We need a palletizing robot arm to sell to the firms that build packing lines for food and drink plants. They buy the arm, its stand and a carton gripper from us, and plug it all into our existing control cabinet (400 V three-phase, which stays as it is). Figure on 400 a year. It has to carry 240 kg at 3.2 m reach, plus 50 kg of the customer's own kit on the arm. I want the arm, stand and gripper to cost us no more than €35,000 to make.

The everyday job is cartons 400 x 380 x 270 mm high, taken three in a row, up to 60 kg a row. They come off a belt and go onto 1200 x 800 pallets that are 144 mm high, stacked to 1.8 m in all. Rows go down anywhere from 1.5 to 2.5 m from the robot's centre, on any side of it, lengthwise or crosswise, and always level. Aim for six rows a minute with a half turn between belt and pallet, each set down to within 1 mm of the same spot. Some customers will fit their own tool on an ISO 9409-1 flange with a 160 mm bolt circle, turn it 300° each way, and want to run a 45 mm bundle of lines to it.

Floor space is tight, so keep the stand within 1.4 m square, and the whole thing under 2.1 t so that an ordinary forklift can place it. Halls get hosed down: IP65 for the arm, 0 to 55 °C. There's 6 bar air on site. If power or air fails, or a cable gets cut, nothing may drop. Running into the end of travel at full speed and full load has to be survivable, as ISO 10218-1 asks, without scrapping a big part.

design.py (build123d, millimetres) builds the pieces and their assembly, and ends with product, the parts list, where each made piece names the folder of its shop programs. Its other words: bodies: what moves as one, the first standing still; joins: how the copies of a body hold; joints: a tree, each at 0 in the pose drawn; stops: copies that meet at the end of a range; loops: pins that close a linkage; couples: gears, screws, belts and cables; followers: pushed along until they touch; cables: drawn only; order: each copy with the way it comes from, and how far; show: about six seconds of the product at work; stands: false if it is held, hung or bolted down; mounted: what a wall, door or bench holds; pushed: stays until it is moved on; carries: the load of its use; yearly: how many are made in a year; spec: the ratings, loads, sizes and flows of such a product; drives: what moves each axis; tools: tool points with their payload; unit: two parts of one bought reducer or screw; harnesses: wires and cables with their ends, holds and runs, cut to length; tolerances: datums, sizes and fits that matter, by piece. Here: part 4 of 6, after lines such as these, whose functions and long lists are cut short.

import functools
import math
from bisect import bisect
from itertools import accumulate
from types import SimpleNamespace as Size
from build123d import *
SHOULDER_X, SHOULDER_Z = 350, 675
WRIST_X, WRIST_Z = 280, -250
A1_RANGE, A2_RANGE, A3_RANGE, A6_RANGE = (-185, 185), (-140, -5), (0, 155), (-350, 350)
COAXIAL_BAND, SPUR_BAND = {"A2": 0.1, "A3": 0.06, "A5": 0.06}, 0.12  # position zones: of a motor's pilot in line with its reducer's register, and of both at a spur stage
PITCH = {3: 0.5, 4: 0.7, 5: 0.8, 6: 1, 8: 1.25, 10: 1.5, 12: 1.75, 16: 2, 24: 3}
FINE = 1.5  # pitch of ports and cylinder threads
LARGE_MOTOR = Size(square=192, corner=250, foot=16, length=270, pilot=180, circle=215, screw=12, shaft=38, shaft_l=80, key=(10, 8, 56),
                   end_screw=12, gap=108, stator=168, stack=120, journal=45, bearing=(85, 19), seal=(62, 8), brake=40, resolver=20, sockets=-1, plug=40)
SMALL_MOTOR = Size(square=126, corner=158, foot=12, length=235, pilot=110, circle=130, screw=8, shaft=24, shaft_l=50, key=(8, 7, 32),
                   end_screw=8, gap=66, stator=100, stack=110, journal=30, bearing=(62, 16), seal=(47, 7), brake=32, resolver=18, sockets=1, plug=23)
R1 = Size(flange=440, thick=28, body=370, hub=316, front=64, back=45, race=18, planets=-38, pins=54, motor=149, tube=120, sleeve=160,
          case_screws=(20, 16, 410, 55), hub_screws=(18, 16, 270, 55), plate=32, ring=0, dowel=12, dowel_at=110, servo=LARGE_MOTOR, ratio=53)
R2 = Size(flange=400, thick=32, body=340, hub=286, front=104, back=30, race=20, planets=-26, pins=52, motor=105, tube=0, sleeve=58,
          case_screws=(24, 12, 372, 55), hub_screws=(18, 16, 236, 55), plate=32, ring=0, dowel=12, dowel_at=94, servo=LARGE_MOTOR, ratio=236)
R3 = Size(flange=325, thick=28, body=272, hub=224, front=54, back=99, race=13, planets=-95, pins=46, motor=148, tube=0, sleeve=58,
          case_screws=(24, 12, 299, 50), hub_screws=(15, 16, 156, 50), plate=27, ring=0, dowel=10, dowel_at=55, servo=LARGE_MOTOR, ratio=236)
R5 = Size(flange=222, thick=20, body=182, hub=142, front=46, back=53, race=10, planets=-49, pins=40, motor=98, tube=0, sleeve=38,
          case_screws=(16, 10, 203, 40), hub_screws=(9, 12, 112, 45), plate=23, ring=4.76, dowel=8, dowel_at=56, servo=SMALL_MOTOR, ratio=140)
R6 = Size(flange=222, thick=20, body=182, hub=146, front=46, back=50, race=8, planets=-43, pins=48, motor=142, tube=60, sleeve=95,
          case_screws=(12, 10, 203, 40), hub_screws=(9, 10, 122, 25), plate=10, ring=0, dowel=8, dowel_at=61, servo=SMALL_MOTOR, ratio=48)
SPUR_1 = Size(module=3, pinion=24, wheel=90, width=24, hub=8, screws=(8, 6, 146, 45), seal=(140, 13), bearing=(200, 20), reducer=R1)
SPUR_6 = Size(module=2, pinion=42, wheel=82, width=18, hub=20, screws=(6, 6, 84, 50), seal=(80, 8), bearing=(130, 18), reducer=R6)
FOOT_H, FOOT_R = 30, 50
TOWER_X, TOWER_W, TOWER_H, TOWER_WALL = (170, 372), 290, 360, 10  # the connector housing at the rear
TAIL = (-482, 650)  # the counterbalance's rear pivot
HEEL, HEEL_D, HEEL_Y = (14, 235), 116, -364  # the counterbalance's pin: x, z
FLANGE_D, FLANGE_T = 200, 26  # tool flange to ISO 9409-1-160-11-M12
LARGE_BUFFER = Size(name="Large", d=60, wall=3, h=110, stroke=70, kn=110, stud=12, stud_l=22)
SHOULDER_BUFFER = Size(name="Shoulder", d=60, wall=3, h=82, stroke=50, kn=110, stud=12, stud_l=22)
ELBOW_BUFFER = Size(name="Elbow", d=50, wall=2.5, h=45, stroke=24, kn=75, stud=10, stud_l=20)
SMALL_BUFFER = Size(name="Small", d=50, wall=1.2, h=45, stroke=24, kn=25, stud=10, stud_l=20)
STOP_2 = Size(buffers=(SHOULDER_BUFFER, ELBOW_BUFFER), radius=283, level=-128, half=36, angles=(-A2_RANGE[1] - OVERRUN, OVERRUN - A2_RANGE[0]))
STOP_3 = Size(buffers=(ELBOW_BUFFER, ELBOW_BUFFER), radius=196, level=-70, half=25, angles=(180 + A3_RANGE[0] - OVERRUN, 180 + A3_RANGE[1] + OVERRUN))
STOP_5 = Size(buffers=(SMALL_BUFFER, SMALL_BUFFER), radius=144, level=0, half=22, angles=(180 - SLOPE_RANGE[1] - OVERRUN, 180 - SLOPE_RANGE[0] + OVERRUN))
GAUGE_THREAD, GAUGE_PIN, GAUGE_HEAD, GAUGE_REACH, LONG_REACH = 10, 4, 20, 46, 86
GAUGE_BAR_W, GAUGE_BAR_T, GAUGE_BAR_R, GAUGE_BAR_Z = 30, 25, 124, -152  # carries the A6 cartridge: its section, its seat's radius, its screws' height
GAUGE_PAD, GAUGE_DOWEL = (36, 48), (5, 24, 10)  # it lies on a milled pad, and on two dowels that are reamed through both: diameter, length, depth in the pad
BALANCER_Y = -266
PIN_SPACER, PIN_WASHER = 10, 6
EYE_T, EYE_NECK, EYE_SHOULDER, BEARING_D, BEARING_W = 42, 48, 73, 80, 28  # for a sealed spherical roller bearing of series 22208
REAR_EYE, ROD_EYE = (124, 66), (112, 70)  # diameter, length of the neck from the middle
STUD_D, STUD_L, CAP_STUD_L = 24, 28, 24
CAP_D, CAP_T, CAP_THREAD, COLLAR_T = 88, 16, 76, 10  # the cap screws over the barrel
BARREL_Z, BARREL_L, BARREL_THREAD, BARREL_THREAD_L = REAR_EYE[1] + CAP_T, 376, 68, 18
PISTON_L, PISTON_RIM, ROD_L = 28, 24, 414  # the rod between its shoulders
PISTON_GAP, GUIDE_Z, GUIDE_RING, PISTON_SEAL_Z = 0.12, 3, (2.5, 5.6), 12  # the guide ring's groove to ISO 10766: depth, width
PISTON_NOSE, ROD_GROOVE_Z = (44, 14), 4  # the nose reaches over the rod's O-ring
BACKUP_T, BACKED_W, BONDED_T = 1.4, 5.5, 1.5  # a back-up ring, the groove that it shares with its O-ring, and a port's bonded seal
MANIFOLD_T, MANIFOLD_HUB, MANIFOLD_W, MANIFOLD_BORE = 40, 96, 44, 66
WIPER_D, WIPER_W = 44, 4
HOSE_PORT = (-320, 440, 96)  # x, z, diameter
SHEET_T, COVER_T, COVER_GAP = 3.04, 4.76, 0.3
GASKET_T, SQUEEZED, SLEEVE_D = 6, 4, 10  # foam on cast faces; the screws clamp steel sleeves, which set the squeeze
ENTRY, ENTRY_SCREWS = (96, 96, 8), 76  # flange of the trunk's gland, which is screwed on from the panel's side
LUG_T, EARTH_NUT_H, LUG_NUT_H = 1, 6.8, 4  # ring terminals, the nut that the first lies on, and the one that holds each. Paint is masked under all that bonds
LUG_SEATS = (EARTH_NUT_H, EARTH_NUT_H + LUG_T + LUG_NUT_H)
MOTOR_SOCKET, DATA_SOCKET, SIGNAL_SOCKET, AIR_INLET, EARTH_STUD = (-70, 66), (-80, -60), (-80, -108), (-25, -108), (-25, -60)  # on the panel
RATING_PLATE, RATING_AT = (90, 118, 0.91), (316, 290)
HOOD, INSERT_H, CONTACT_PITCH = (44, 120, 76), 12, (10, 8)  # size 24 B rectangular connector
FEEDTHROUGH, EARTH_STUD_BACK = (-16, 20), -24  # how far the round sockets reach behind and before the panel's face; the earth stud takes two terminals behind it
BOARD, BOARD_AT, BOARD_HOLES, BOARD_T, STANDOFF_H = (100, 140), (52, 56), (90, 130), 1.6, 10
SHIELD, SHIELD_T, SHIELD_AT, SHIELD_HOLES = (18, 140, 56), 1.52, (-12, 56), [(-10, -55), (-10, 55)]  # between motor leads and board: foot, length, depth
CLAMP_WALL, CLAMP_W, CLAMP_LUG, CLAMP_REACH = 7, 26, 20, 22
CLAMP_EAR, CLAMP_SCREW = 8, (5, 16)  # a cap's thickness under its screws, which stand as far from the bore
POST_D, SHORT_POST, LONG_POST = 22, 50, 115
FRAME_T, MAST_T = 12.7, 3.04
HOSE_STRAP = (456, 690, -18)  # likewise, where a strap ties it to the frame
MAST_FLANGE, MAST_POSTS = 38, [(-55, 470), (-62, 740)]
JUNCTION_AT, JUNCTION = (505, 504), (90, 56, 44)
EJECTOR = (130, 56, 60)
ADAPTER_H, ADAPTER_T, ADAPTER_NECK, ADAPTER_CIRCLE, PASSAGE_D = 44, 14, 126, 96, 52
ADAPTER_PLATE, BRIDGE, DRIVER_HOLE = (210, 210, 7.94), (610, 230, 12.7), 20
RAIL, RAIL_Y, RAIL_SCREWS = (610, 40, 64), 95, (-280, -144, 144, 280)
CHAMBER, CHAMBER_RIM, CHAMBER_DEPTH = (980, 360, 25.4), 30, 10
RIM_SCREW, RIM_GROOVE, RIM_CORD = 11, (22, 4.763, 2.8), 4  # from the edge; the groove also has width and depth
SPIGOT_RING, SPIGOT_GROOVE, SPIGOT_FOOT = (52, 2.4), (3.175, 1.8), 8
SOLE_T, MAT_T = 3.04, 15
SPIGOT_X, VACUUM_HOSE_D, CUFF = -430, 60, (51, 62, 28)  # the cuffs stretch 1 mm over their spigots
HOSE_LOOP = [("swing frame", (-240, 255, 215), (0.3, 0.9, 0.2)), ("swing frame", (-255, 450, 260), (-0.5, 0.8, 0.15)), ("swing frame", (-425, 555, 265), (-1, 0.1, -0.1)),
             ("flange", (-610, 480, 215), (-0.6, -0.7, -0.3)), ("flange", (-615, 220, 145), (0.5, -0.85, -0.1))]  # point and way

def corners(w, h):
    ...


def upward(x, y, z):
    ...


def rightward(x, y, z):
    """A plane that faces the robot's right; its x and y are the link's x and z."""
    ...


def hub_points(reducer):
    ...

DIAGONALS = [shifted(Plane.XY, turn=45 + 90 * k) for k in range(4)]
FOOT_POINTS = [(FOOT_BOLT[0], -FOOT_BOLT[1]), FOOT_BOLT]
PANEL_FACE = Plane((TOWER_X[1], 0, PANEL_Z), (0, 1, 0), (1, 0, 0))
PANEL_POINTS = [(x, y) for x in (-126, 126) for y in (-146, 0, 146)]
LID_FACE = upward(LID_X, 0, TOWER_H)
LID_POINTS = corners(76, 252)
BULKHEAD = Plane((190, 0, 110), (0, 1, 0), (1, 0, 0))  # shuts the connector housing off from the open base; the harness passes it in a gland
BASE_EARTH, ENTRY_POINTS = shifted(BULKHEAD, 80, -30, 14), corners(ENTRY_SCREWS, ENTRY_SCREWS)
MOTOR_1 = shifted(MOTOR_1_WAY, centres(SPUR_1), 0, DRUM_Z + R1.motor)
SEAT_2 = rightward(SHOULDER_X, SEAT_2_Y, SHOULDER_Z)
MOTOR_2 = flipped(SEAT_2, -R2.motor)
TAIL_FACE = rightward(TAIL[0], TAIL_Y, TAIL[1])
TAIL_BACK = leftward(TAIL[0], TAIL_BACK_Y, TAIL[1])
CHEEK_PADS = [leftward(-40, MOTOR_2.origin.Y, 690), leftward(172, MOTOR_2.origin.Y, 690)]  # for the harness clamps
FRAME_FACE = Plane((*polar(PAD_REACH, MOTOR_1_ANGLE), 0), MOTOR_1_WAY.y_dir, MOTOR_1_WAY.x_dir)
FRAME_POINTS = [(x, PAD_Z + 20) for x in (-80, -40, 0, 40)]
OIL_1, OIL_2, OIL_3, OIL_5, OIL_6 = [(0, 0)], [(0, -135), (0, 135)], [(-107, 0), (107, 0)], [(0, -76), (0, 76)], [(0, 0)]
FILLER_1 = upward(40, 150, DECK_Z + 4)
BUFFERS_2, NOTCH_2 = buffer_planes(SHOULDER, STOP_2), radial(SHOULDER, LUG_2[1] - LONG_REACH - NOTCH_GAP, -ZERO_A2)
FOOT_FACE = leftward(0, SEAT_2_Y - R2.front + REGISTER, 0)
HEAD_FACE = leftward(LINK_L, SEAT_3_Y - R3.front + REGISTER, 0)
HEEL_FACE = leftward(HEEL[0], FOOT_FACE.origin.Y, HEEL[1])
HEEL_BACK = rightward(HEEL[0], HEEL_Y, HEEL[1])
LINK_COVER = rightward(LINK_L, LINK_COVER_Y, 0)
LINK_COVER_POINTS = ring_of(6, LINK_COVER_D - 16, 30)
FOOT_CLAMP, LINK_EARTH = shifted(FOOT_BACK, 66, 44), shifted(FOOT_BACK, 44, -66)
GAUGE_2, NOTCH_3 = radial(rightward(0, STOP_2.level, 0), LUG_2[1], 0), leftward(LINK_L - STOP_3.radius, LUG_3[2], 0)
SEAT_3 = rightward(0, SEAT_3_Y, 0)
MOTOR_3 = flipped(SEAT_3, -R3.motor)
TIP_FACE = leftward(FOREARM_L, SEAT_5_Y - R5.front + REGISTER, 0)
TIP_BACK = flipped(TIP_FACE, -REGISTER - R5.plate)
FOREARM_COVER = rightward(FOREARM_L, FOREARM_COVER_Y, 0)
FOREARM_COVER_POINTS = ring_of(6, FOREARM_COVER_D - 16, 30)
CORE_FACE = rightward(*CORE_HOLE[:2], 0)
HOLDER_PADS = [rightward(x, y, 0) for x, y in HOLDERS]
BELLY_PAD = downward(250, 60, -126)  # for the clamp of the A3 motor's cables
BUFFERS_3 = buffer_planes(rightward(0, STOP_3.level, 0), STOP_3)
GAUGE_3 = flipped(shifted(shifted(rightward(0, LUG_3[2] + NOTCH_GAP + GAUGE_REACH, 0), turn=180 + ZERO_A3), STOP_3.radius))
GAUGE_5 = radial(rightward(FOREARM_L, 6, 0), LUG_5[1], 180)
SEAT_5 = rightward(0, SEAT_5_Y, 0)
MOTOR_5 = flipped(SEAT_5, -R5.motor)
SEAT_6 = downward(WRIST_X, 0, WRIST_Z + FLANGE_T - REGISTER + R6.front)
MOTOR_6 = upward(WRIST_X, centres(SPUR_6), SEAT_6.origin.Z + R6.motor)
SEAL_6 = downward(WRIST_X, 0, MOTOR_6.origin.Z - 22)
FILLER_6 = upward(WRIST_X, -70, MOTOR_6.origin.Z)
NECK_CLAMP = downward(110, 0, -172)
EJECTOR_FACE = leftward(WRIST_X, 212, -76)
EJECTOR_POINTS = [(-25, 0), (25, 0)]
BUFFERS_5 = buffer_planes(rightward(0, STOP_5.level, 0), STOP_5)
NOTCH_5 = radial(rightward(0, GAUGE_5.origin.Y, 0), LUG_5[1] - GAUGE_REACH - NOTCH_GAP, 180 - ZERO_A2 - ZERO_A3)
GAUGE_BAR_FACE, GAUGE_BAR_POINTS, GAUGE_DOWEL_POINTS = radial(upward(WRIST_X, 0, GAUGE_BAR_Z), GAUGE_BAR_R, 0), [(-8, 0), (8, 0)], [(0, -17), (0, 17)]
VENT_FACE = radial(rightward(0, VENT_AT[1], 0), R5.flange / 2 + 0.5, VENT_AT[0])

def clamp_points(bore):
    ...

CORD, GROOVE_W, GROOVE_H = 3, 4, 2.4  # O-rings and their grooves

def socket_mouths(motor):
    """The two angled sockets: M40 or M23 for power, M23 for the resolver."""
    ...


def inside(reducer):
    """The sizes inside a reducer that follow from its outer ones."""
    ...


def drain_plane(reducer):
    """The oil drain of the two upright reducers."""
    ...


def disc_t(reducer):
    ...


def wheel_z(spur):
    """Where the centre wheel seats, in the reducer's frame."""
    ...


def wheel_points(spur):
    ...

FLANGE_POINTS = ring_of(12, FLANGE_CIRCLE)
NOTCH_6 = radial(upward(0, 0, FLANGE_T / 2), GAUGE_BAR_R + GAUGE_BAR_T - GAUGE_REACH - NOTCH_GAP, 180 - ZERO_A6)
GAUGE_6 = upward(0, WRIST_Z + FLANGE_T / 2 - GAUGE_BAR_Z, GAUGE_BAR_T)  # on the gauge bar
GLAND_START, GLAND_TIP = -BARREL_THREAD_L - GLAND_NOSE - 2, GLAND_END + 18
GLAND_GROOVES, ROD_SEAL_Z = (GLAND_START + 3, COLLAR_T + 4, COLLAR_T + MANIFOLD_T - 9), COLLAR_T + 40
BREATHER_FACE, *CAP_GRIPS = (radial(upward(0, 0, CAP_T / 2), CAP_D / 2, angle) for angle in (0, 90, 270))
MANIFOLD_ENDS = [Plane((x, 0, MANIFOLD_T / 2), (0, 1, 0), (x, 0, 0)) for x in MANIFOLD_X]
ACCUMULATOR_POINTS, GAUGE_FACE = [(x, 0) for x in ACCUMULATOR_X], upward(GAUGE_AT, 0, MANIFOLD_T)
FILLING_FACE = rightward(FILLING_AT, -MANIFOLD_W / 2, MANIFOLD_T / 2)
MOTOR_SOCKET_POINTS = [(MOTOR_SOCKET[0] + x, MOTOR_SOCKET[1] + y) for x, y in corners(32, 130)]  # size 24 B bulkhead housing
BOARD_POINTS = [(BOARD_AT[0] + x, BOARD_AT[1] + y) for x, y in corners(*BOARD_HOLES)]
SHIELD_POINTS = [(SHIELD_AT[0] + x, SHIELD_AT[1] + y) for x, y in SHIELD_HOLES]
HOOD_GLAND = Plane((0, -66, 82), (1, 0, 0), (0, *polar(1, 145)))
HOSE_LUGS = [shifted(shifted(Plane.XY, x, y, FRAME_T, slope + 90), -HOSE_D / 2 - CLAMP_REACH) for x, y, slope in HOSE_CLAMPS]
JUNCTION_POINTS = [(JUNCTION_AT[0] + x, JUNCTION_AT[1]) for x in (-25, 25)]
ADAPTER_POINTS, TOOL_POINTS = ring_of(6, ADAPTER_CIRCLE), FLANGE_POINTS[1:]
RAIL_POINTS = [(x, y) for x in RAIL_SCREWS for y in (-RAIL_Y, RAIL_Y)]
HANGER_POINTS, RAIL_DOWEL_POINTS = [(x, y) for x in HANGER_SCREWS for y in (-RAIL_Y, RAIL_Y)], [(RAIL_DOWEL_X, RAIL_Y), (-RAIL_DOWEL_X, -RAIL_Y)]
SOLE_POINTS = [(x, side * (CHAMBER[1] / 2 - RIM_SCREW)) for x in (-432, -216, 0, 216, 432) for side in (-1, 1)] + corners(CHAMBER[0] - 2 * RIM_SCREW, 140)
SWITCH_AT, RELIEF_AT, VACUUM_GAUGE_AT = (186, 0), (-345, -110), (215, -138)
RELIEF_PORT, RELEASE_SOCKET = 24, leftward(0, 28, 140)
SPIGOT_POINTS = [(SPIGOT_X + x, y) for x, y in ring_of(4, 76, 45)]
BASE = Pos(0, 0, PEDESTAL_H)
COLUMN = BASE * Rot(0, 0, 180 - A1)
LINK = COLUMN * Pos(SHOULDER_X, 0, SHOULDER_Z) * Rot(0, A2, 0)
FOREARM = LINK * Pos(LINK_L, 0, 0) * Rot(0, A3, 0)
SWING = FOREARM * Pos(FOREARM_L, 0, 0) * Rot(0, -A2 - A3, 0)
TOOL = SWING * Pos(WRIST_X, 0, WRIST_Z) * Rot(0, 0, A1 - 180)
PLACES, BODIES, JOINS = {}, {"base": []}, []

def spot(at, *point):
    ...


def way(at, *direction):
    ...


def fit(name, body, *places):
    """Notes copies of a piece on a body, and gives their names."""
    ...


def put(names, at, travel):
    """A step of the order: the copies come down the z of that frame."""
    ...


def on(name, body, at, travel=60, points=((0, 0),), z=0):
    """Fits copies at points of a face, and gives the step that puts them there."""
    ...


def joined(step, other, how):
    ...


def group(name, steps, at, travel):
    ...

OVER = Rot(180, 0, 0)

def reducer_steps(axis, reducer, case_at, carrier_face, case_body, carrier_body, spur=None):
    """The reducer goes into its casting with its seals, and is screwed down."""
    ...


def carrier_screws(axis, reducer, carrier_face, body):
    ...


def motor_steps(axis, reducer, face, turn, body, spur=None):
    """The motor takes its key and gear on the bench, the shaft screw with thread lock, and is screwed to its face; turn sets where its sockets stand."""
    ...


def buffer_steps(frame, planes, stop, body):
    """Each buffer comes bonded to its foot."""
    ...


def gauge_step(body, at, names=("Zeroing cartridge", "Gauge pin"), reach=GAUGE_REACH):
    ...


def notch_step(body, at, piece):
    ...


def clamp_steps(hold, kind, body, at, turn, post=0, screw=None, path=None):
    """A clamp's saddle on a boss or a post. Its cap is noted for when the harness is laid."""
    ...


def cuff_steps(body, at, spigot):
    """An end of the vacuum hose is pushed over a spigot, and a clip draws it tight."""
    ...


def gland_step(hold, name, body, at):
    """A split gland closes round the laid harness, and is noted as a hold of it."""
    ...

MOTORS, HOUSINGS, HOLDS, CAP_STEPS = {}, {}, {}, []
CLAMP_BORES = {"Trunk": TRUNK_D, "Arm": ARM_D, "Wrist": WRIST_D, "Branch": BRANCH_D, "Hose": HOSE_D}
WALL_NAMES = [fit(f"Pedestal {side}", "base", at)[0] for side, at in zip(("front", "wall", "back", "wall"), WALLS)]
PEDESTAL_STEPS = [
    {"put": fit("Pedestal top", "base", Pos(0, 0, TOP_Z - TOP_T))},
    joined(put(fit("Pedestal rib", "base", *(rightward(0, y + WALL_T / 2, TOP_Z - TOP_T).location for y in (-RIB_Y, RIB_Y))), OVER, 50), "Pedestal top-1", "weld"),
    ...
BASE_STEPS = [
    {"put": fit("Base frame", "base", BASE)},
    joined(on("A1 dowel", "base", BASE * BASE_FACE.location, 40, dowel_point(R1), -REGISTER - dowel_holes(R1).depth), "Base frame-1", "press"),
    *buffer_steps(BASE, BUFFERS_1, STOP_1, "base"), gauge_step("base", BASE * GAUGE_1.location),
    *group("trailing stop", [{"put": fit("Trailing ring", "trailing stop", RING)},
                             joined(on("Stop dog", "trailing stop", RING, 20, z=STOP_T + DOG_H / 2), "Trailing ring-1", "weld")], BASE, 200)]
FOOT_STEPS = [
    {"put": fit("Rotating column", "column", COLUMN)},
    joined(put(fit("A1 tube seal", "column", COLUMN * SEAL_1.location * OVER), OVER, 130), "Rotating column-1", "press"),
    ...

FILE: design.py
COLUMN_STEPS = [
    *({"put": fit(name, "base", *(BASE * at.location * Pos(x, y, z) for x, y in FOOT_POINTS)), "path": [[0, 0, 80], way(at.location, 600, 0, 0)]}
      for name, z in (("Foot washer", FOOT_H - 2), ("Foot bolt", FOOT_H + 2)) for at in DIAGONALS),
    *clamp_steps("top", "Trunk", "column", COLUMN * CHEEK_PADS[0].location, 0, SHORT_POST),
    *clamp_steps("drop", "Arm", "column", COLUMN * CHEEK_PADS[1].location, 0, LONG_POST),
    *motor_steps("A1", R1, COLUMN * MOTOR_1.location, 0, "column", SPUR_1),
    *reducer_steps("A2", R2, COLUMN * SEAT_2.location, LINK * FOOT_FACE.location, "column", "link arm"),
    *motor_steps("A2", R2, COLUMN * MOTOR_2.location, 0, "column"),
    on("Oil plug", "column", COLUMN * FILLER_1.location, 30), on("Oil plug", "column", COLUMN * MOTOR_2.location, 30, OIL_2),
    *buffer_steps(COLUMN, BUFFERS_2, STOP_2, "column")]

# ---------------------------------------------------------------- link arm, forearm and wrist
LINK_STEPS = [put(fit("Link arm", "link arm", LINK), COLUMN * SEAT_2.location, 250), carrier_screws("A2", R2, LINK * FOOT_FACE.location, "link arm"),
              *clamp_steps("foot", "Arm", "link arm", LINK * FOOT_CLAMP.location, -90, SHORT_POST), on("Earth screw", "link arm", LINK * LINK_EARTH.location, 30, z=LUG_T),
              gauge_step("link arm", LINK * GAUGE_2.location, ("Long zeroing cartridge", "Long gauge pin"), LONG_REACH), notch_step("link arm", LINK * NOTCH_3.location, "Link arm")]
FOREARM_STEPS = [
    {"put": fit("Forearm", "forearm", FOREARM)}, joined(on("Core plug", "forearm", FOREARM * CORE_FACE.location, 30), "Forearm-1", "press"),
    *reducer_steps("A3", R3, FOREARM * SEAT_3.location * Rot(0, 0, 60), LINK * HEAD_FACE.location, "forearm", "link arm"),
    *motor_steps("A3", R3, FOREARM * MOTOR_3.location, 180, "forearm"), on("Oil plug", "forearm", FOREARM * MOTOR_3.location, 30, OIL_3),
    *buffer_steps(FOREARM, BUFFERS_3, STOP_3, "forearm"), gauge_step("forearm", FOREARM * GAUGE_3.location), gauge_step("forearm", FOREARM * GAUGE_5.location),
    *clamp_steps("upper", "Arm", "forearm", FOREARM * HOLDER_PADS[0].location, 90, LONG_POST),
    *clamp_steps("lower", "Wrist", "forearm", FOREARM * HOLDER_PADS[1].location, 90, LONG_POST),
    *clamp_steps("belly", "Branch", "forearm", FOREARM * BELLY_PAD.location, -45)]
FLANGE_FACE, BAR_AT = TOOL * Pos(0, 0, FLANGE_T), SWING * GAUGE_BAR_FACE.location
WRIST_STEPS = [
    {"put": fit("Swing frame", "swing frame", SWING)},
    joined(put(fit("A6 tube seal", "swing frame", SWING * SEAL_6.location * OVER), OVER, 140), "Swing frame-1", "press"),
    *reducer_steps("A6", R6, SWING * SEAT_6.location, FLANGE_FACE, "swing frame", "flange", SPUR_6),
    put(fit("Tool flange", "flange", TOOL), OVER, 40), carrier_screws("A6", R6, FLANGE_FACE, "flange"),
    *motor_steps("A6", R6, SWING * MOTOR_6.location, 180, "swing frame", SPUR_6),
    *reducer_steps("A5", R5, SWING * SEAT_5.location * Rot(0, 0, -67.5), FOREARM * TIP_FACE.location, "swing frame", "forearm"),
    *motor_steps("A5", R5, SWING * MOTOR_5.location, 90, "swing frame"),
    on("Oil plug", "swing frame", SWING * FILLER_6.location, 30), on("Oil plug", "swing frame", SWING * MOTOR_5.location, 30, OIL_5),
    on("Gear vent", "swing frame", SWING * VENT_FACE.location, 20), *buffer_steps(SWING, BUFFERS_5, STOP_5, "swing frame"),
    notch_step("swing frame", SWING * NOTCH_5.location, "Swing frame"), notch_step("flange", TOOL * NOTCH_6.location, "Tool flange"),
    on("Gauge bar", "swing frame", BAR_AT, 20), on("Gauge bar screw", "swing frame", BAR_AT, 50, GAUGE_BAR_POINTS, GAUGE_BAR_T),
    joined(on("Gauge bar dowel", "swing frame", BAR_AT, 40, GAUGE_DOWEL_POINTS, -GAUGE_DOWEL[2]), "Swing frame-1", "press"), gauge_step("swing frame", BAR_AT * GAUGE_6.location),
    *clamp_steps("neck", "Wrist", "swing frame", SWING * NECK_CLAMP.location, 180),
    on("Ejector", "swing frame", SWING * EJECTOR_FACE.location), on("Ejector screw", "swing frame", SWING * EJECTOR_FACE.location, 80, EJECTOR_POINTS, EJECTOR[2]),
    *cuff_steps("swing frame", SWING * EJECTOR_FACE.location * Pos(EJECTOR[0] / 2 + 1, 0, EJECTOR[2] / 2) * Rot(0, 90, 180), "Ejector-1")]
COVER_STEPS = [
    *group("link arm cover", [{"put": fit("Link arm cover", "link arm", LINK * LINK_COVER.location, LINK * LINK_COVER.location * Rot(0, 0, 180))},
                              gland_step("gland", "Harness gland", "link arm", LINK * LINK_COVER.offset(COVER_T).location),
                              on("Harness gland nut", "link arm", LINK * LINK_COVER.location * OVER, 30)], LINK * LINK_COVER.location, 130),
    on("Cover screw", "link arm", LINK * LINK_COVER.location, 120, LINK_COVER_POINTS, COVER_T),
    on("Forearm cover", "forearm", FOREARM * FOREARM_COVER.location, 20), on("Cover screw", "forearm", FOREARM * FOREARM_COVER.location, 25, FOREARM_COVER_POINTS, COVER_T)]

# ---------------------------------------------------------------- counterbalance
REAR_PIVOT = (COLUMN * Pos(TAIL[0], BALANCER_Y, TAIL[1])).position
HEEL_PIVOT = (LINK * Pos(HEEL[0], BALANCER_Y, HEEL[1])).position
SPAN = (HEEL_PIVOT - REAR_PIVOT).length
ACROSS = way(COLUMN, 0, 1, 0)
BALANCER = Plane(REAR_PIVOT, Vector(ACROSS).cross(HEEL_PIVOT - REAR_PIVOT), HEEL_PIVOT - REAR_PIVOT).location
REARWARD = BALANCER * OVER
GLAND, ROD = BALANCER * Pos(0, 0, BARREL_Z + BARREL_L), BALANCER * Pos(0, 0, SPAN - ROD_EYE[1] - ROD_L)
MANIFOLD = GLAND * Pos(0, 0, COLLAR_T)
EYES = [BALANCER * Plane((0, 0, z), (0, 0, toward), (0, 1, 0)).location for z, toward in ((0, 1), (SPAN, -1))]
BALANCER_STEPS = [
    {"put": fit("Cylinder gland", "cylinder", GLAND)}, on("Rod seal", "cylinder", GLAND * OVER, 100, z=-ROD_SEAL_Z - 7.5),
    joined(on("Rod bush", "cylinder", GLAND * OVER, 100, z=-ROD_SEAL_Z), "Cylinder gland-1", "press"),
    joined(on("Rod wiper", "cylinder", GLAND, 20, z=GLAND_TIP - WIPER_W), "Cylinder gland-1", "press"),
    put(fit("Barrel back-up ring", "cylinder", GLAND * Pos(0, 0, GLAND_GROOVES[0] + BACKED_W - BACKUP_T)), REARWARD, 20),
    put(fit("Barrel O-ring", "cylinder", GLAND * Pos(0, 0, GLAND_GROOVES[0] + GROOVE_W / 2)), REARWARD, 20),
    on("Manifold back-up ring", "cylinder", GLAND, 70, z=GLAND_GROOVES[1]), on("Manifold O-ring", "cylinder", GLAND, 70, z=GLAND_GROOVES[1] + BACKED_W - GROOVE_W / 2),
    on("Manifold O-ring", "cylinder", GLAND, 70, z=GLAND_GROOVES[2] + GROOVE_W / 2), on("Manifold back-up ring", "cylinder", GLAND, 70, z=GLAND_GROOVES[2] + BACKED_W - BACKUP_T),
    on("Manifold", "cylinder", MANIFOLD, 80), on("Gland nut", "cylinder", MANIFOLD, 30, z=MANIFOLD_T),
    *group("piston", [{"put": fit("Piston rod", "rod", ROD)}, put(fit("Piston O-ring", "rod", ROD * Pos(0, 0, ROD_GROOVE_Z + BACKED_W - GROOVE_W / 2)), REARWARD, 50),
                      put(fit("Piston back-up ring", "rod", ROD * Pos(0, 0, ROD_GROOVE_Z)), REARWARD, 50), put(fit("Piston", "rod", ROD * Pos(0, 0, -PISTON_L)), REARWARD, 50),
                      put(fit("Piston seal", "rod", ROD * Pos(0, 0, PISTON_SEAL_Z - PISTON_L)), REARWARD, 40),
                      {"put": fit("Piston guide ring", "rod", ROD * Pos(0, 0, GUIDE_Z - PISTON_L)), "in_place": "wound"}], REARWARD, 200),
    put(fit("Rod eye", "rod", EYES[1]), BALANCER, 40),  # the piston is tightened to 400 N m against the eye, so no tool touches the rod
    put(fit("Cylinder barrel", "cylinder", BALANCER * Pos(0, 0, BARREL_Z)), REARWARD, 400),
    put(fit("Cylinder cap", "cylinder", BALANCER * Pos(0, 0, BARREL_Z - CAP_T)), REARWARD, 40), put(fit("Rear eye", "cylinder", EYES[0]), REARWARD, 40),
    on("Breather filter", "cylinder", BALANCER * Pos(0, 0, BARREL_Z - CAP_T) * BREATHER_FACE.location, 20),
    *(step for at, body, pivot in zip(EYES, ("cylinder", "rod"), ("column", "link arm")) for step in (
        put(fit("Pivot bearing", body, at * Pos(0, 0, -BEARING_W / 2)) + fit("Pivot bearing inner ring", pivot, at * Pos(0, 0, -BEARING_W / 2)), at, 50),
        on("Circlip", body, at, 20, z=BEARING_W / 2))),
    on("Port seal", "cylinder", MANIFOLD * OVER, 20, ACCUMULATOR_POINTS), on("Accumulator", "cylinder", MANIFOLD * OVER, 30, ACCUMULATOR_POINTS, BONDED_T),
    on("Gauge seal", "cylinder", MANIFOLD * GAUGE_FACE.location, 20), on("Pressure gauge", "cylinder", MANIFOLD * GAUGE_FACE.location, 20, z=BONDED_T),
    on("Gallery plug", "cylinder", MANIFOLD * MANIFOLD_ENDS[0].location, 20),
    *(step for name, at in (("Filling valve", FILLING_FACE), ("Bursting disc", MANIFOLD_ENDS[1]))
      for step in (on("Port seal", "cylinder", MANIFOLD * at.location, 20), on(name, "cylinder", MANIFOLD * at.location, 20, z=BONDED_T)))]
TAIL_STEPS = [
    *group("counterbalance", [*BALANCER_STEPS, on("Pivot pin", "column", COLUMN * TAIL_FACE.location, 130, z=PIN_SPACER + BEARING_W),
                              on("Pivot spacer", "column", COLUMN * TAIL_FACE.location * OVER, 90, z=-PIN_SPACER)], COLUMN * TAIL_FACE.location, 200),
    on("Pivot washer", "column", COLUMN * TAIL_BACK.location, 20), on("Tail pin screw", "column", COLUMN * TAIL_BACK.location, 110, z=PIN_WASHER)]
HEEL_STEPS = [  # the cylinder is filled once both pins are in
    put(fit("Pivot spacer", "link arm", LINK * HEEL_FACE.location), COLUMN * SEAT_2.location, 20), *LINK_STEPS, on("Pivot pin", "link arm", LINK * HEEL_BACK.location, 130),
    on("Pivot washer", "link arm", LINK * HEEL_FACE.location, 12, z=PIN_SPACER + BEARING_W),
    on("Heel pin screw", "link arm", LINK * HEEL_FACE.location, 38, z=PIN_SPACER + BEARING_W + PIN_WASHER)]

# ---------------------------------------------------------------- connector housing
PANEL_IN = BASE * PANEL_FACE.location * Pos(0, 0, SQUEEZED)
PANEL_OUT, PANEL_BACK = PANEL_IN * Pos(0, 0, SHEET_T), PANEL_IN * OVER
BOARD_FACE = PANEL_IN * Pos(*BOARD_AT, -STANDOFF_H) * Rot(0, 180, 0)


def behind(points):
    return [(x, -y) for x, y in points]


PANEL_STEPS = [
    {"put": fit("Connector panel", "base", PANEL_IN)}, on("Motor socket", "base", PANEL_OUT, 60, [MOTOR_SOCKET]),
    on("Socket screw", "base", PANEL_OUT, 40, MOTOR_SOCKET_POINTS, 5), on("Socket nut", "base", PANEL_BACK, 50, behind(MOTOR_SOCKET_POINTS)),
    *(step for name, at in (("Data socket", DATA_SOCKET), ("Signal socket", SIGNAL_SOCKET), ("Air inlet", AIR_INLET), ("Earth stud", EARTH_STUD))
      for step in (on(name, "base", PANEL_OUT, 30, [at]), on(f"{name} nut", "base", PANEL_BACK, 30, behind([at])))),
    on("Earth lug nut", "base", PANEL_OUT, 30, [EARTH_STUD], 5 + LUG_T), *(on("Earth lug nut", "base", PANEL_BACK, 30, behind([EARTH_STUD]), z + LUG_T) for z in LUG_SEATS),
    on("Board shield", "base", PANEL_BACK, 20, behind([SHIELD_AT])), on("Shield screw", "base", PANEL_OUT, 20, SHIELD_POINTS),
    on("Socket nut", "base", PANEL_BACK, 20, behind(SHIELD_POINTS), SHIELD_T),
    on("Board standoff", "base", PANEL_BACK, 20, behind(BOARD_POINTS)), on("Board screw", "base", PANEL_OUT, 20, BOARD_POINTS),
    on("Resolver board", "base", BOARD_FACE, 40), on("Board screw", "base", BOARD_FACE, 20, corners(*BOARD_HOLES), BOARD_T)]
HOUSING_STEPS = [
    gland_step("base", "Trunk gland", "base", BASE * BULKHEAD.location), on("Cover screw", "base", BASE * BULKHEAD.location, 40, ENTRY_POINTS, ENTRY[2]),
    on("Panel gasket", "base", BASE * PANEL_FACE.location, 20), on("Spacer sleeve", "base", BASE * PANEL_FACE.location, 20, PANEL_POINTS),
    *group("connector panel", PANEL_STEPS, PANEL_IN, 80), on("Cover screw", "base", PANEL_OUT, 30, PANEL_POINTS),
    on("Lid gasket", "base", BASE * LID_FACE.location, 8), on("Spacer sleeve", "base", BASE * LID_FACE.location, 8, LID_POINTS),
    on("Housing lid", "base", BASE * LID_FACE.location, 8, z=SQUEEZED),
    on("Cover screw", "base", BASE * LID_FACE.location, 20, LID_POINTS, SQUEEZED + SHEET_T),
    on("Motor plug", "base", PANEL_OUT, 30, [MOTOR_SOCKET], 28),
    joined(on("Rating plate", "base", BASE * rightward(RATING_AT[0], -TOWER_W / 2, RATING_AT[1]).location, 20), "Base frame-1", "glue")]

# ---------------------------------------------------------------- hose frame
FRAME = COLUMN * FRAME_FACE.location
FRAME_STEPS = [
    on("Hose frame", "column", FRAME, 30), on("Frame screw", "column", FRAME, 40, FRAME_POINTS, FRAME_T),
    *(step for k, at in enumerate(HOSE_LUGS) for step in clamp_steps(f"hose {k + 1}", "Hose", "column", FRAME * at.location, 0)),
    on("Junction block", "column", FRAME, 30, [JUNCTION_AT], FRAME_T), on("Junction screw", "column", FRAME, 70, JUNCTION_POINTS, FRAME_T + JUNCTION[2])]
STRAP = FRAME * Pos(*HOSE_STRAP[:2], FRAME_T + CLAMP_LUG / 2) * Rot(0, 0, HOSE_STRAP[2])
HOLDS["strap"] = {"tie": "Hose frame-1", "at": spot(STRAP), "along": way(STRAP, 1, 0, 0)}
GUARD_STEPS = [
    on("Short post", "column", FRAME, 20, MAST_POSTS, FRAME_T), on("Hose guard", "column", FRAME, 60, z=FRAME_T + SHORT_POST),
    on("Guard screw", "column", FRAME, 80, MAST_POSTS, FRAME_T + SHORT_POST + MAST_T)]

# ---------------------------------------------------------------- gripper
BRIDGE_AT = TOOL * Pos(0, 0, -ADAPTER_H - ADAPTER_PLATE[2] - BRIDGE[2])
CHAMBER_AT = BRIDGE_AT * Pos(0, 0, -RAIL[2] - CHAMBER[2])
SOLE_AT, RELIEF = CHAMBER_AT * OVER, CHAMBER_AT * Pos(*RELIEF_AT, CHAMBER[2])
CHAMBER_STEPS = [
    {"put": fit("Vacuum chamber", "flange", CHAMBER_AT)}, on("Rim cord", "flange", SOLE_AT, 20, z=-RIM_GROOVE[2]),
    on("Spigot O-ring", "flange", CHAMBER_AT, 20, [(SPIGOT_X, 0)], CHAMBER[2] - SPIGOT_GROOVE[1] / 2),
    on("Gripper sole", "flange", SOLE_AT, 20), on("Cover screw", "flange", SOLE_AT, 30, SOLE_POINTS, SOLE_T),
    joined(on("Suction mat", "flange", SOLE_AT, 30, z=SOLE_T), "Gripper sole-1", "glue"),
    on("Check valve", "flange", CHAMBER_AT, 20, [(SPIGOT_X, 0)], CHAMBER[2]),
    on("Hose spigot", "flange", CHAMBER_AT, 30, [(SPIGOT_X, 0)], CHAMBER[2]), on("Cover screw", "flange", CHAMBER_AT, 60, SPIGOT_POINTS, CHAMBER[2] + SPIGOT_FOOT),
    *cuff_steps("flange", CHAMBER_AT * Pos(SPIGOT_X, 0, CHAMBER[2] + 16), "Hose spigot-1"),
    put(fit("Relief filter", "flange", RELIEF) + fit("Relief valve", "flange", RELIEF), RELIEF, 20), on("Vacuum gauge", "flange", CHAMBER_AT, 20, [VACUUM_GAUGE_AT], CHAMBER[2]),
    on("Vacuum switch", "flange", CHAMBER_AT, 20, [SWITCH_AT], CHAMBER[2]),
    *(on("Gripper rail", "flange", CHAMBER_AT * Rot(0, 0, turn), 20, [(0, RAIL_Y)], CHAMBER[2]) for turn in (0, 180)),
    on("Rail washer", "flange", BRIDGE_AT, 20, RAIL_POINTS), on("Rail screw", "flange", BRIDGE_AT, 90, RAIL_POINTS, 1.6),
    *(joined(on("Rail dowel", "flange", BRIDGE_AT, 30, [point], -12), f"Gripper rail-{k + 1}", "press") for k, point in enumerate(RAIL_DOWEL_POINTS))]
BRIDGE_STEPS = [
    {"put": fit("Gripper adapter", "flange", TOOL)}, put(fit("Adapter plate", "flange", BRIDGE_AT * Pos(0, 0, BRIDGE[2])), OVER, 20),
    put(fit("Gripper bridge", "flange", BRIDGE_AT), OVER, 20), on("Bridge screw", "flange", BRIDGE_AT * OVER, 50, ADAPTER_POINTS)]
GRIPPER_STEPS = [
    joined(on("Tool dowel", "flange", TOOL * OVER, 30, FLANGE_POINTS[:1], -12), "Tool flange-1", "press"),
    *group("gripper bridge", BRIDGE_STEPS, OVER, 30), on("Tool screw", "flange", TOOL * OVER, 90, TOOL_POINTS, ADAPTER_T),
    *group("vacuum chamber", CHAMBER_STEPS, OVER, 60), on("Hanger screw", "flange", BRIDGE_AT, 40, HANGER_POINTS, BRIDGE[2]),
    put(fit("Carton row", "flange", CHAMBER_AT * Pos(0, 0, -SOLE_T - 0.7 * MAT_T)), OVER, 30)]

# Cap screws are 12.9. The shaft, wheel, cover and sole screws and all threads of the cylinder are set with thread lock, which also seals the screws of the panel.
# The harness is laid in open saddles once the hose frame is on: its small ends go down the cable tube and out through the bulkhead. Caps and glands then close on it
ORDER = [*PEDESTAL_STEPS, *group("base and column", FOOT_STEPS, BASE, 80), *COLUMN_STEPS, *TAIL_STEPS, *HEEL_STEPS,
         *group("forearm", FOREARM_STEPS, LINK * HEAD_FACE.location, 200), carrier_screws("A3", R3, LINK * HEAD_FACE.location, "link arm"),
         *group("wrist", WRIST_STEPS, FOREARM * TIP_FACE.location, 200), on("A5 clamp ring", "forearm", FOREARM * TIP_BACK.location, 100),
         carrier_screws("A5", R5, FOREARM * TIP_FACE.location, "forearm"),
         *FRAME_STEPS, *CAP_STEPS, *GUARD_STEPS, *HOUSING_STEPS, *COVER_STEPS, *GRIPPER_STEPS]


# ================================================================ wiring
# The cabinet is left out. Its fused servo amplifiers give each motor 3 x 400 V, up to 21 A (A1 to A3) or 7 A (A5, A6) without end and three times
# that for a second; A3 takes 17 A to hold 240 kg level. Its brake outputs give 24 V, 1.2 A: one power cable a motor, from the motor socket.
# The stop circuit there cuts the amplifiers and drops the brakes.
# 24 V, 0.3 A and RS-485 come through the data socket to the resolver board, which makes 12 V, 5 V and 3.3 V: one resolver cable a motor, with its PT1000.
# Its screen ends on a pin of the board, whose brass standoffs bond it to the panel.
# One output stops the ejector and opens the gripper's release valve, so a cut cable or a power failure lets nothing go.
# 24 V, 0.3 A for these and the vacuum switch come through the signal socket, and air at 6 bar through the air inlet;
# both pass the junction block and the dress hose. The earth stud bonds panel and base, the motors' earth cores the links that carry them,
# and wires of their own the link arm and the motor socket's frame. The trunk's gland bonds every screen to the base all round; the motors' screens also lie on
# their plugs' shells, and go on through the motor socket to the cabinet. A steel shield stands between the motor leads and the board.
# The trunk hangs 1.6 m down the A1 axis into the pedestal, and rises in a wide bend to a clamp on the back wall. It is clamped untwisted at A1 = 0,
MOTOR_AXES = {"A1": LARGE_MOTOR, "A2": LARGE_MOTOR, "A3": LARGE_MOTOR, "A5": SMALL_MOTOR, "A6": SMALL_MOTOR}
DATA_NETS, TOOL_NETS = ["+24V", "GND", "RS485_A", "RS485_B"], ["TOOL_24V", "VALVE", "TOOL_0V", "VACUUM"]
SENSOR_COLOURS, PAIR_COLOURS = ["brown", "white", "blue", "black"], ["white", "green", "grey", "blue", "drain wire", "brown", "yellow", "pink", "red"]


def resolver_nets(axis):
    return ["REF_P", f"SIN_{axis}_P", f"COS_{axis}_P", f"TEMP_{axis}", "SCREEN", "REF_N", f"SIN_{axis}_N", f"COS_{axis}_N", "GND"]


def end(copy, by, at, point=(0, 0, 0), out=(0, 0, 1), **more):
    return {"on": copy, "by": by, "at": spot(at, *point), "out": way(at, *out), **more}


def port(name, by, point, out, **more):
    return end(f"{name}-1", by, PLACES[name][0], point, out, **more)


def led(frame, *points):
    return [spot(frame, *point) for point in points]


def cable(kind, start, finish, nets, colours, amps):
    return {"kind": kind, "from": start, "to": finish, "cores": [[net, str(k + 1), str(k + 1), colour, amps] for k, (net, colour) in enumerate(zip(nets, colours)) if net]}


def tool_lines(start, finish):
    return [cable("4x0.25 robot cable", f"{start} signal", f"{finish} signal", TOOL_NETS, SENSOR_COLOURS, 0.3),
            {"kind": "PU hose 10x6.5", "d": 10, "from": f"{start} air", "to": f"{finish} air"}]


PORTS = (("signal", "M12 4", 13), ("air", "fitting", -13))
# The motor socket's contacts are crimped on the bench and click into modules of three, phases apart from brakes; these pass the panel and clip in from outside
# Contacts 1 to 30 take the motors' cores, 31 the link arm's earth and 32 to 36 the five screens; the frame's PE terminal lies beyond them
CONTACTS = [(CONTACT_PITCH[0] * (k % 3 - 1), CONTACT_PITCH[1] * (k // 3 - 5), -INSERT_H) for k in range(36)]
SOCKET_PINS = {str(k + 1): spot(PLACES["Motor socket"][0], *point) for k, point in enumerate(CONTACTS)}
ENDS = {"motors": port("Motor socket", "ferrule", (0, 0, -INSERT_H), (0, 0, -1), pins=SOCKET_PINS),
        "base signal": port("Signal socket", "M12 4", (0, 0, FEEDTHROUGH[0]), (0, 0, -1)), "base air": port("Air inlet", "fitting", (0, 0, FEEDTHROUGH[0]), (0, 0, -1))}
ENDS["link earth"] = end("Earth screw-2", "ring M6", LINK * LINK_EARTH.location, out=(1, 0, 0), row=way(LINK * LINK_EARTH.location))
for name, unit, size, side in (("inlet", "Junction block", JUNCTION, -1), ("outlet", "Junction block", JUNCTION, 1), ("ejector", "Ejector", EJECTOR, -1)):
    for line, by, y in PORTS:
        ENDS[f"{name} {line}"] = port(unit, by, (side * size[0] / 2, y, size[2] / 2), (side, 0, 0))
CABLES = tool_lines("base", "inlet") + tool_lines("outlet", "ejector")

for k, (axis, motor) in enumerate(MOTOR_AXES.items()):
    power, resolver = (MOTORS[axis] * mouth.location for mouth in socket_mouths(motor))
    area, d, amps = (6, 14.5, 21) if motor is LARGE_MOTOR else (1.5, 9.6, 7)
    cores = [(f"U_{axis}", "black", amps), (f"V_{axis}", "brown", amps), ("PE", "green-yellow", 0),
             (f"BRAKE_{axis}", "red 1 mm2", 1.2), ("BRAKE_0V", "blue 1 mm2", 1.2), (f"W_{axis}", "grey", amps), ("MOTOR_SCREEN", "drain wire 1 mm2", 0)]
    contacts = [*(6 * k + n for n in (1, 2, 6, 4, 5, 3)), 32 + k]
    ENDS |= {f"{axis} power": end(HOUSINGS[axis], f"M{motor.plug} 8", power, keyed="label"), f"{axis} resolver": end(HOUSINGS[axis], "M23 12", resolver, keyed="label"),
             f"{axis} board": {"board": "Resolver board-1", "ref": f"J{k + 1}", "keyed": "labels and stepped lengths"}}
    CABLES += [{"kind": f"6x{area} screened robot cable", "d": d, "from": "motors", "to": f"{axis} power",
                "cores": [[net, str(contacts[pin]), str(pin + 1), colour, load] for pin, (net, colour, load) in enumerate(cores)]},
               cable("8x0.14 screened robot cable, twisted pairs", f"{axis} board", f"{axis} resolver", resolver_nets(axis), PAIR_COLOURS, 0.05)]


def covered(cover, *via):
    return {"via": list(via), "cover": cover}


RUNS = [
    covered("ties", "motors", 300, *led(BASE, (300, -76, 205), (306, -50, 135)), "base"), ["base signal", 190, "base"], ["base air", 210, "base"],
    *([f"{axis} board", 285 - 15 * k, *led(BASE, (288, 16 + 7 * k, 170)), "base"] for k, axis in enumerate(MOTOR_AXES)),
    covered("braid", "base", 960, *led(BASE, (125, 10, 85), (85, 55, -20), (50, 220, -280), (10, 400, -420)), "wall",
            2280, *led(BASE, (0, 450, -720), (0, 385, -875), (0, 225, -940), (0, 65, -875), (0, 0, -720), (0, 0, -360), (0, 0, 0), (0, 0, 240), (0, 0, 420)), "top"),
    ["top", 470, *led(COLUMN, (45, -10, 790), (115, 30, 700), (85, 78, 612)), "A1 power"],
    ["top", 360, *led(COLUMN, (30, 10, 775), (80, 60, 710), (64, 100, 646)), "A1 resolver"],
    ["top", 390, *led(COLUMN, (30, 25, 800), (160, 88, 800)), "A2 power"], ["top", 400, *led(COLUMN, (20, 40, 790), (160, 124, 795)), "A2 resolver"],
    *(["top", 730 - 2 * y, *led(COLUMN, (-80, y, 775)), *led(FRAME, (240, 530 + y, -40), (370, 504 + y, 28)), f"inlet {line}"] for line, _, y in PORTS),
    ["outlet signal", 280, *led(FRAME, (690, 480, 34), (775, 500, 26)), "hose 3"], ["outlet air", 360, *led(FRAME, (660, 446, 34), (775, 480, 26)), "hose 3"],
    covered("grey conduit 55", "hose 3", 222, "hose 2", 97, "strap", 457, "hose 1"),
    covered("spiral", "hose 1", 660, *led(COLUMN, (-130, 265, 845), (80, 165, 850), (195, 50, 790)), "drop"),
    covered("ties", "top", 385, *led(COLUMN, (102, -8, 815)), "drop", 500, *led(COLUMN, (225, 45, 510), (340, 10, 418)), "chin"),
    covered("braid", "chin", 660, *led(COLUMN, (375, -380, 410), (355, -470, 520)), "foot"),
    covered("braid", "foot", 1385, *led(LINK, (220, -365, 0), (450, -300, 0), (800, -270, 0), (1100, -195, 0), (1270, -156, 0)), "gland"),
    ["foot", 210, *led(LINK * LINK_EARTH.location, (80, 24, 36)), "link earth"],
    covered("braid", "gland", 720, *led(FOREARM, (115, -388, 10), (335, -325, 40)), "upper", 466, "lower"),
    ["upper", 660, *led(FOREARM, (645, -222, -45), (570, -180, -125), (400, -85, -138)), "belly"],
    ["belly", 285, *led(FOREARM, (205, 193, -128)), "A3 power"], ["belly", 368, *led(FOREARM, (190, 253, -130)), "A3 resolver"],
    covered("braid", "lower", 660, *led(SWING, (40, -305, -30), (77, -200, -170)), "neck"),
    ["neck", 275, *led(SWING, (78, 150, -178)), "A5 power"], ["neck", 310, *led(SWING, (72, 180, -182)), "A5 resolver"],
    ["neck", 470, *led(SWING, (112, 120, -120), (96, 150, 0), (118, 196, 88)), "A6 power"],
    ["neck", 500, *led(SWING, (100, 104, -120), (84, 130, 10), (112, 194, 122)), "A6 resolver"],
    ["neck", 330, *led(SWING, (104, 170, -176), (130, 236, -118)), "ejector signal"], ["neck", 360, *led(SWING, (118, 150, -164), (146, 228, -84)), "ejector air"]]


def lead(name, unit, by, kind, d, y, length):
    """A line from the panel down the pedestal's side, which goes on to the cabinet."""
    return {"name": name, "ends": {"plug": port(unit, by, (0, 0, FEEDTHROUGH[1]), (0, 0, 1)), "cabinet": {"by": "open", "at": [900, y, d / 2 + 1], "out": [-1, 0, 0]}},
            "runs": [["plug", length, [565, y, 1020], [580, y, 500], [680, y, 50], "cabinet"]], "cables": [{"kind": kind, "d": d, "from": "plug", "to": "cabinet"}]}


HARNESSES = [
    {"name": "Robot", "after": "Junction screw-1", "ends": ENDS, "holds": HOLDS, "runs": RUNS, "cables": CABLES,
     "wires": [["PE", "motors.31", "link earth.1", "4 mm2 green-yellow flex"]]},
    {"name": "Earth bond", "after": "Panel gasket-1",
     "ends": {"stud": port("Earth stud", "ring M8", (0, 0, -SHEET_T - LUG_SEATS[1]), (1, 0, 0), row=[-1, 0, 0]),
              "frame": end("Earth screw-1", "ring M6", BASE * BASE_EARTH.location, out=(0, -1, 0), row=[1, 0, 0])},
     "runs": [["stud", 300, "frame"]], "wires": [["PE", "stud.1", "frame.1", "6 mm2 green-yellow"]]},
    {"name": "Socket earth", "after": "Earth stud nut-1",
     "ends": {"stud": port("Earth stud", "ring M8", (0, 0, -SHEET_T - LUG_SEATS[0]), (-1, 0, 0), row=[-1, 0, 0]),
              "frame": port("Motor socket", "ferrule", (0, -6 * CONTACT_PITCH[1], -INSERT_H), (0, 0, -1))},
     "runs": [["stud", 130, "frame"]], "wires": [["PE", "stud.1", "frame.1", "6 mm2 green-yellow flex"]]},
    {"name": "Earth lead",
     "ends": {"stud": port("Earth stud", "ring M8", (0, 0, 5), (1, 0, 0), row=[1, 0, 0]), "cabinet": {"by": "open", "at": [900, 30, 5], "out": [-1, 0, 0]}},
     "runs": [["stud", 1560, [565, 30, 1020], [580, 30, 500], [680, 30, 50], "cabinet"]], "wires": [["PE", "stud.1", "cabinet.1", "16 mm2 green-yellow"]]},
    {"name": "Data", "after": "Resolver board-1",
     "ends": {"board": {"board": "Resolver board-1", "ref": "J6"}, "socket": port("Data socket", "solder", (0, 0, FEEDTHROUGH[0]), (0, 0, -1), row=[0, 1, 0], pitch=3)},
     "runs": [["board", 175, "socket"]], "cables": [cable("4x0.25 screened cable, twisted pairs", "board", "socket", DATA_NETS, SENSOR_COLOURS, 0.3)]},
    {"name": "Vacuum switch",
     "ends": {"ejector": port("Ejector", "M12 4", (45, -EJECTOR[1] / 2, EJECTOR[2] / 2), (0, -1, 0)), "switch": port("Vacuum switch", "M8 4", (-15, 0, 21), (-1, 0, 0))},
     "runs": [["ejector", 915, *led(SWING, (372, 200, 70), (372, 50, 80), (WRIST_X, 0, -10), (WRIST_X, 0, -300)), *led(TOOL, (60, 0, -106)), "switch"]],
     "cables": [cable("3x0.25 robot cable", "ejector", "switch", [net * (net != "VALVE") for net in TOOL_NETS], SENSOR_COLOURS, 0.05)]},
    {"name": "Release valve",
     "ends": {"ejector": port("Ejector", "M12 4", (20, -EJECTOR[1] / 2, EJECTOR[2] / 2), (0, -1, 0), keyed="label"),
              "valve": end("Relief valve-1", "M8 4", RELIEF * RELEASE_SOCKET.location)},
     "holds": {"bridge": {"tie": "Gripper bridge-1", "at": spot(BRIDGE_AT, -288, 20, BRIDGE[2] + 3), "along": way(BRIDGE_AT, 0, 1, 0)}},
     "runs": [["ejector", 960, *led(SWING, (384, 215, 90), (384, 40, 95), (WRIST_X + 8, -8, -10), (WRIST_X + 8, -8, -300)), *led(TOOL, (-70, -5, -100), (-170, -30, -75), (-255, -35, -42)), "bridge", 165, "valve"]],
     "cables": [cable("2x0.25 robot cable", "ejector", "valve", [net * (net in ("VALVE", "TOOL_0V")) for net in TOOL_NETS], SENSOR_COLOURS, 0.13)]},
    {"name": "Motor lead",
     "ends": {"hood": end("Motor socket-1", "heavy-duty 36", PLACES["Motor plug"][0] * HOOD_GLAND.location, drawn="Motor plug-1", amps=16),
              "cabinet": {"by": "open", "at": [1060, -70, 30], "out": [-1, 0, 0]}},
     "runs": [covered("grey conduit 42", "hood", 1400, [590, -70, 980], [690, -70, 560], [820, -70, 140], "cabinet")],
     "cables": [{"kind": "screened motor connecting cable", "d": 28, "from": "hood", "to": "cabinet", "amps": 21}]},
    lead("Data lead", "Data socket", "M17 4", "data connecting cable", 8, -150, 1440), lead("Signal lead", "Signal socket", "M12 4", "sensor cable", 5, -125, 1400),
    lead("Air line", "Air inlet", "fitting", "PU hose 10x6.5", 10, -10, 1440)]

# The vacuum hose arches outside the wrist. Its loop is 1700 long, for bends of three diameters; its ends are 635 apart at most within GRIPPER_A6,
# and 745 anywhere. Over a whole turn it would wind round the wrist, so a tool that needs all of A6 takes its lines through the hollow shaft.
# The conduit from the pedestal belongs to the cell, and carries nothing of the robot's. Neither is cut as a harness
HOSES = [
    {"d": VACUUM_HOSE_D, "finish": "light grey plastic",
     "through": [["swing frame", spot(PLACES["Ejector"][0], EJECTOR[0] / 2 + 6, 0, EJECTOR[2] / 2), way(SWING, 1, 0, 0)],
                 *([body, spot(TOOL, *point), way(TOOL, *along)] for body, point, along in HOSE_LOOP),
                 ["flange", spot(PLACES["Hose spigot"][0], 0, 0, 10), [0, 0, -1]]]},
    {"d": 55, "finish": "dark grey plastic",
     "through": [["base", [HOSE_PORT[0], -480, HOSE_PORT[1]], [0, -1, 0]], ["base", [-220, -680, 310], [0.8, -0.1, -0.6]], ["base", [560, -720, 28], [1, 0, 0]]]}]


# ================================================================ what the pieces are
ORANGE, BLACK, GREY, LIGHT = "#e8641b paint", "#1c1c1e paint", "#4a4e54 paint", "#c4c7c9 paint"
IRON, CAST_ALU, S235, ALLOY, GEAR_STEEL = "ductile iron", "aluminium A356", "mild steel S235", "alloy steel 42CrMo4", "case-hardening steel 16MnCr5"
C45, S355, ALU, ALU_SHEET, NBR, FOAM = "steel C45", "structural steel S355", "aluminium 6061-T6", "aluminium 5052-H32", "rubber NBR", "foam"
GALVANISED = "galvanised steel DX51D"
LARGE = "AC servomotor 192 square, 400 V, 5.5 kW, 36 N m at 21 A, 108 N m peak, 4500 rpm, with 24 V holding brake 70 N m, resolver, PT1000 and FKM shaft seal"
SMALL = "AC servomotor 126 square, 400 V, 2.3 kW, 11 N m at 7 A, 35 N m peak, 4500 rpm, with 24 V holding brake 13 N m, resolver, PT1000 and FKM shaft seal"
PIVOT_BEARING = "sealed spherical roller bearing 40 x 80 x 28, greased for life, static rating 90 kN"
CONNECTOR = ("modular heavy-duty connector size 24 B, 690 V, 36 crimp contacts, twelve for 6 mm2 and 40 A, the others 16 A, earth contacts leading, "
             "frame with PE terminal, EMC bulkhead housing and hood with locking levers")
RELIEF_VALVE = "vacuum relief and release valve on a filter box, opens at -0.4 bar or by its 24 V 3 W solenoid, M8 socket, M24x1.5"
BUFFERS = {b.name: f"single-use crash buffer {b.d} x {b.h}, steel tube that folds {b.stroke} mm at {b.kn} kN, {b.stroke * b.kn} J, bonded polyurethane cap, stud M{b.stud}"
           for b in (LARGE_BUFFER, SHOULDER_BUFFER, ELBOW_BUFFER, SMALL_BUFFER)}
CLAMPS = {kind: f"two-piece cable clamp {bore} mm, rubber-lined, saddle with a steel sleeve for M8 and two M5 inserts" for kind, bore in CLAMP_BORES.items()}
CARTRIDGES = {reach: f"gauge cartridge M{GAUGE_THREAD} x {reach} with sprung pin and cap, for zeroing" for reach in (GAUGE_REACH, LONG_REACH)}
# A cycloidal unit bears torque as its discs' width and the square of its pin circle: beside A2's 7000 N m, that gives A1 5100 and A3 6200
REDUCERS = {"A1": "hollow cycloidal reducer 440, 53:1, 4900 N m, with centre gear and its bearing, and main bearings for 29000 N m",
            "A2": "cycloidal reducer 400, 236:1, 7000 N m, with main bearings for 15000 N m",
            "A3": f"cycloidal reducer 325, long frame with two discs of {disc_t(R3):g}, 236:1, 6100 N m, with main bearings for 11000 N m",
            "A5": "cycloidal reducer 222, 140:1, 1225 N m, with main bearings for 3400 N m",
            "A6": "hollow cycloidal reducer 222, 48:1, 490 N m, with centre gear and its bearing, and main bearings for 1760 N m"}


def made(folder, material, finish, *threads):
    return {"folder": folder, "material": material, "finish": finish, **({"threads": list(threads)} if threads else {})}


def bought(name, material, finish, grams=None, threads=(), **more):
    return {"bought": name, "material": material, "finish": finish, **({"grams": grams} if grams else {}), **({"threads": list(threads)} if threads else {}), **more}


def thread(male, d, z0, z1, at=Plane.XY, pitch=0):
    return {"male": male, "d": d, "pitch": pitch or PITCH[d], "from": spot(at.location, 0, 0, z0), "to": spot(at.location, 0, 0, z1)}


def fine(male, d, z0, z1, at=Plane.XY):
    return thread(male, d, z0, z1, at, FINE)


def case_threads(reducer):
    return [fine(False, 12, 0, -15, drain_plane(reducer))]


def carrier_threads(reducer):
    return [thread(False, reducer.hub_screws[1], 0, -inside(reducer).thread, upward(x, y, reducer.front)) for x, y in hub_points(reducer)]


def centre_threads(spur):
    return [thread(False, spur.screws[1], 0, 15, upward(x, y, wheel_z(spur))) for x, y in wheel_points(spur)]


def shaft_thread(motor):
    return [thread(False, motor.end_screw, motor.shaft_l, motor.shaft_l - 2.4 * motor.end_screw)]


def clamp_threads(bore):
    return [thread(False, CLAMP_SCREW[0], CLAMP_LUG / 2, 0, upward(*point, 0)) for point in clamp_points(bore)]


def eye_thread(size):
    return fine(False, STUD_D, size[1], BEARING_D / 2 - 1, Plane.YZ)


def hinge(name, on_body, moves, at, axis, limits=None, pose=0):
    return {"name": name, "type": "hinge", "on": on_body, "moves": moves, "at": spot(at), "axis": axis, **({"range": [v - pose for v in limits]} if limits else {})}


def balancer_at(angle):
    """The counterbalance's length and slope with A2 at that angle."""
    heel = (Pos(SHOULDER_X - TAIL[0], 0, SHOULDER_Z - TAIL[1]) * Rot(0, angle, 0) * Pos(HEEL[0], 0, HEEL[1])).position
    return heel.length, -math.degrees(math.atan2(heel.Z, heel.X))


def gear_seats(cuts, *axes):
    """A casting's limits. The first axis has the coaxial reducer, whose face and register are the datums; the second has a spur stage."""
    def skin_point(name):
        cut = next(cut for cut in cuts if cut.name == name)
        return spot(cut.at.location, cut.d / 2, 0, -cut.depth / 2) if cut.depth else spot(cut.at.location, cut.cast / 2 + 8, 0, 0)

    def bore(name, **position):
        return {"at": skin_point(name), "size": "H7", **position, "ra": 1.6}

    register = f"{axes[0]} case register"
    limits = [bore(register), bore(f"{axes[0]} motor pilot", position=COAXIAL_BAND[axes[0]]),
              *(bore(f"{axis} {name}", position=SPUR_BAND) for axis in axes[1:] for name in ("case register", "motor pilot"))]
    return {"datums": [skin_point(f"{axes[0]} case face"), skin_point(register)], "features": limits}


SPANS, SLOPES = zip(*(balancer_at(angle) for angle in range(A2_RANGE[0], A2_RANGE[1] + 1)))
UP = [0, 0, 1]

PIECES = {
    "Pedestal top": made("pedestal_top", S235, GREY),
    "Pedestal front": made("pedestal_front", S235, GREY),
    "Pedestal back": made("pedestal_back", S235, GREY),
    "Pedestal wall": made("pedestal_wall", S235, GREY),
    "Pedestal rib": made("pedestal_rib", S235, GREY),
    "Floor plate": made("floor_plate", S235, GREY),
    "Locating pin": bought("locating pin DIN6321 B 20 x 15, hardened and ground", GEAR_STEEL, "steel"),
    "Hose grommet": bought("rubber grommet 96 x 64 for 10 mm plate", NBR, "black rubber"),
    "Diamond pin": bought("diamond locating pin DIN6321 C 20 x 15, hardened and ground", GEAR_STEEL, "steel"),
    "Foot bolt": {"bought": "ISO4017 M24x60"},
    "Foot washer": {"bought": "ISO7089 M24"},
    "Foot shim": bought("shim ring 25 x 90, stainless steel, from a set of 0.3 to 2 in steps of 0.1", "stainless steel 304", "steel"),
    "Base frame": made("base_frame", IRON, BLACK),
    "Rotating column": made("rotating_column", IRON, ORANGE),
    "Link arm": made("link_arm", IRON, ORANGE),
    "Forearm": made("forearm", CAST_ALU, ORANGE),
    "Swing frame": made("swing_frame", CAST_ALU, ORANGE),
    "Tool flange": made("tool_flange", ALLOY, "blackened steel"),
    "Link arm cover": made("link_arm_cover", ALU_SHEET, ORANGE),
    "Forearm cover": made("forearm_cover", ALU_SHEET, ORANGE),
    "Cover screw": {"bought": "ISO4762 M6x16"},
    "A1 reducer case": bought(REDUCERS["A1"], IRON, ORANGE, threads=case_threads(R1)),
    "A1 reducer carrier": bought(REDUCERS["A1"], IRON, "blackened steel", threads=carrier_threads(R1)),
    "A1 main bearing": bought(REDUCERS["A1"], "bearing steel 100Cr6", "steel"),
    "A1 output seal": bought(REDUCERS["A1"], "rubber FKM", "black rubber"),
    "A1 cycloid disc": bought(REDUCERS["A1"], "bearing steel 100Cr6", "steel"),
    "A1 crankshaft": bought(REDUCERS["A1"], GEAR_STEEL, "steel"),
    "A1 centre gear": bought(REDUCERS["A1"], GEAR_STEEL, "steel", threads=centre_threads(SPUR_1)),
    "A1 centre bearing": bought(REDUCERS["A1"], "bearing steel 100Cr6", "steel"),
    "A1 centre wheel": made("a1_centre_wheel", ALLOY, "steel"),
    "A1 pinion": made("a1_pinion", ALLOY, "steel"),
    "A1 wheel screw": {"bought": "ISO4762 M6x45"},
    "A1 pinion washer": bought("shaft end washer 13 x 44 x 6, C45", C45, "blackened steel"),
    "A1 cable tube": made("a1_cable_tube", C45, "blackened steel"),
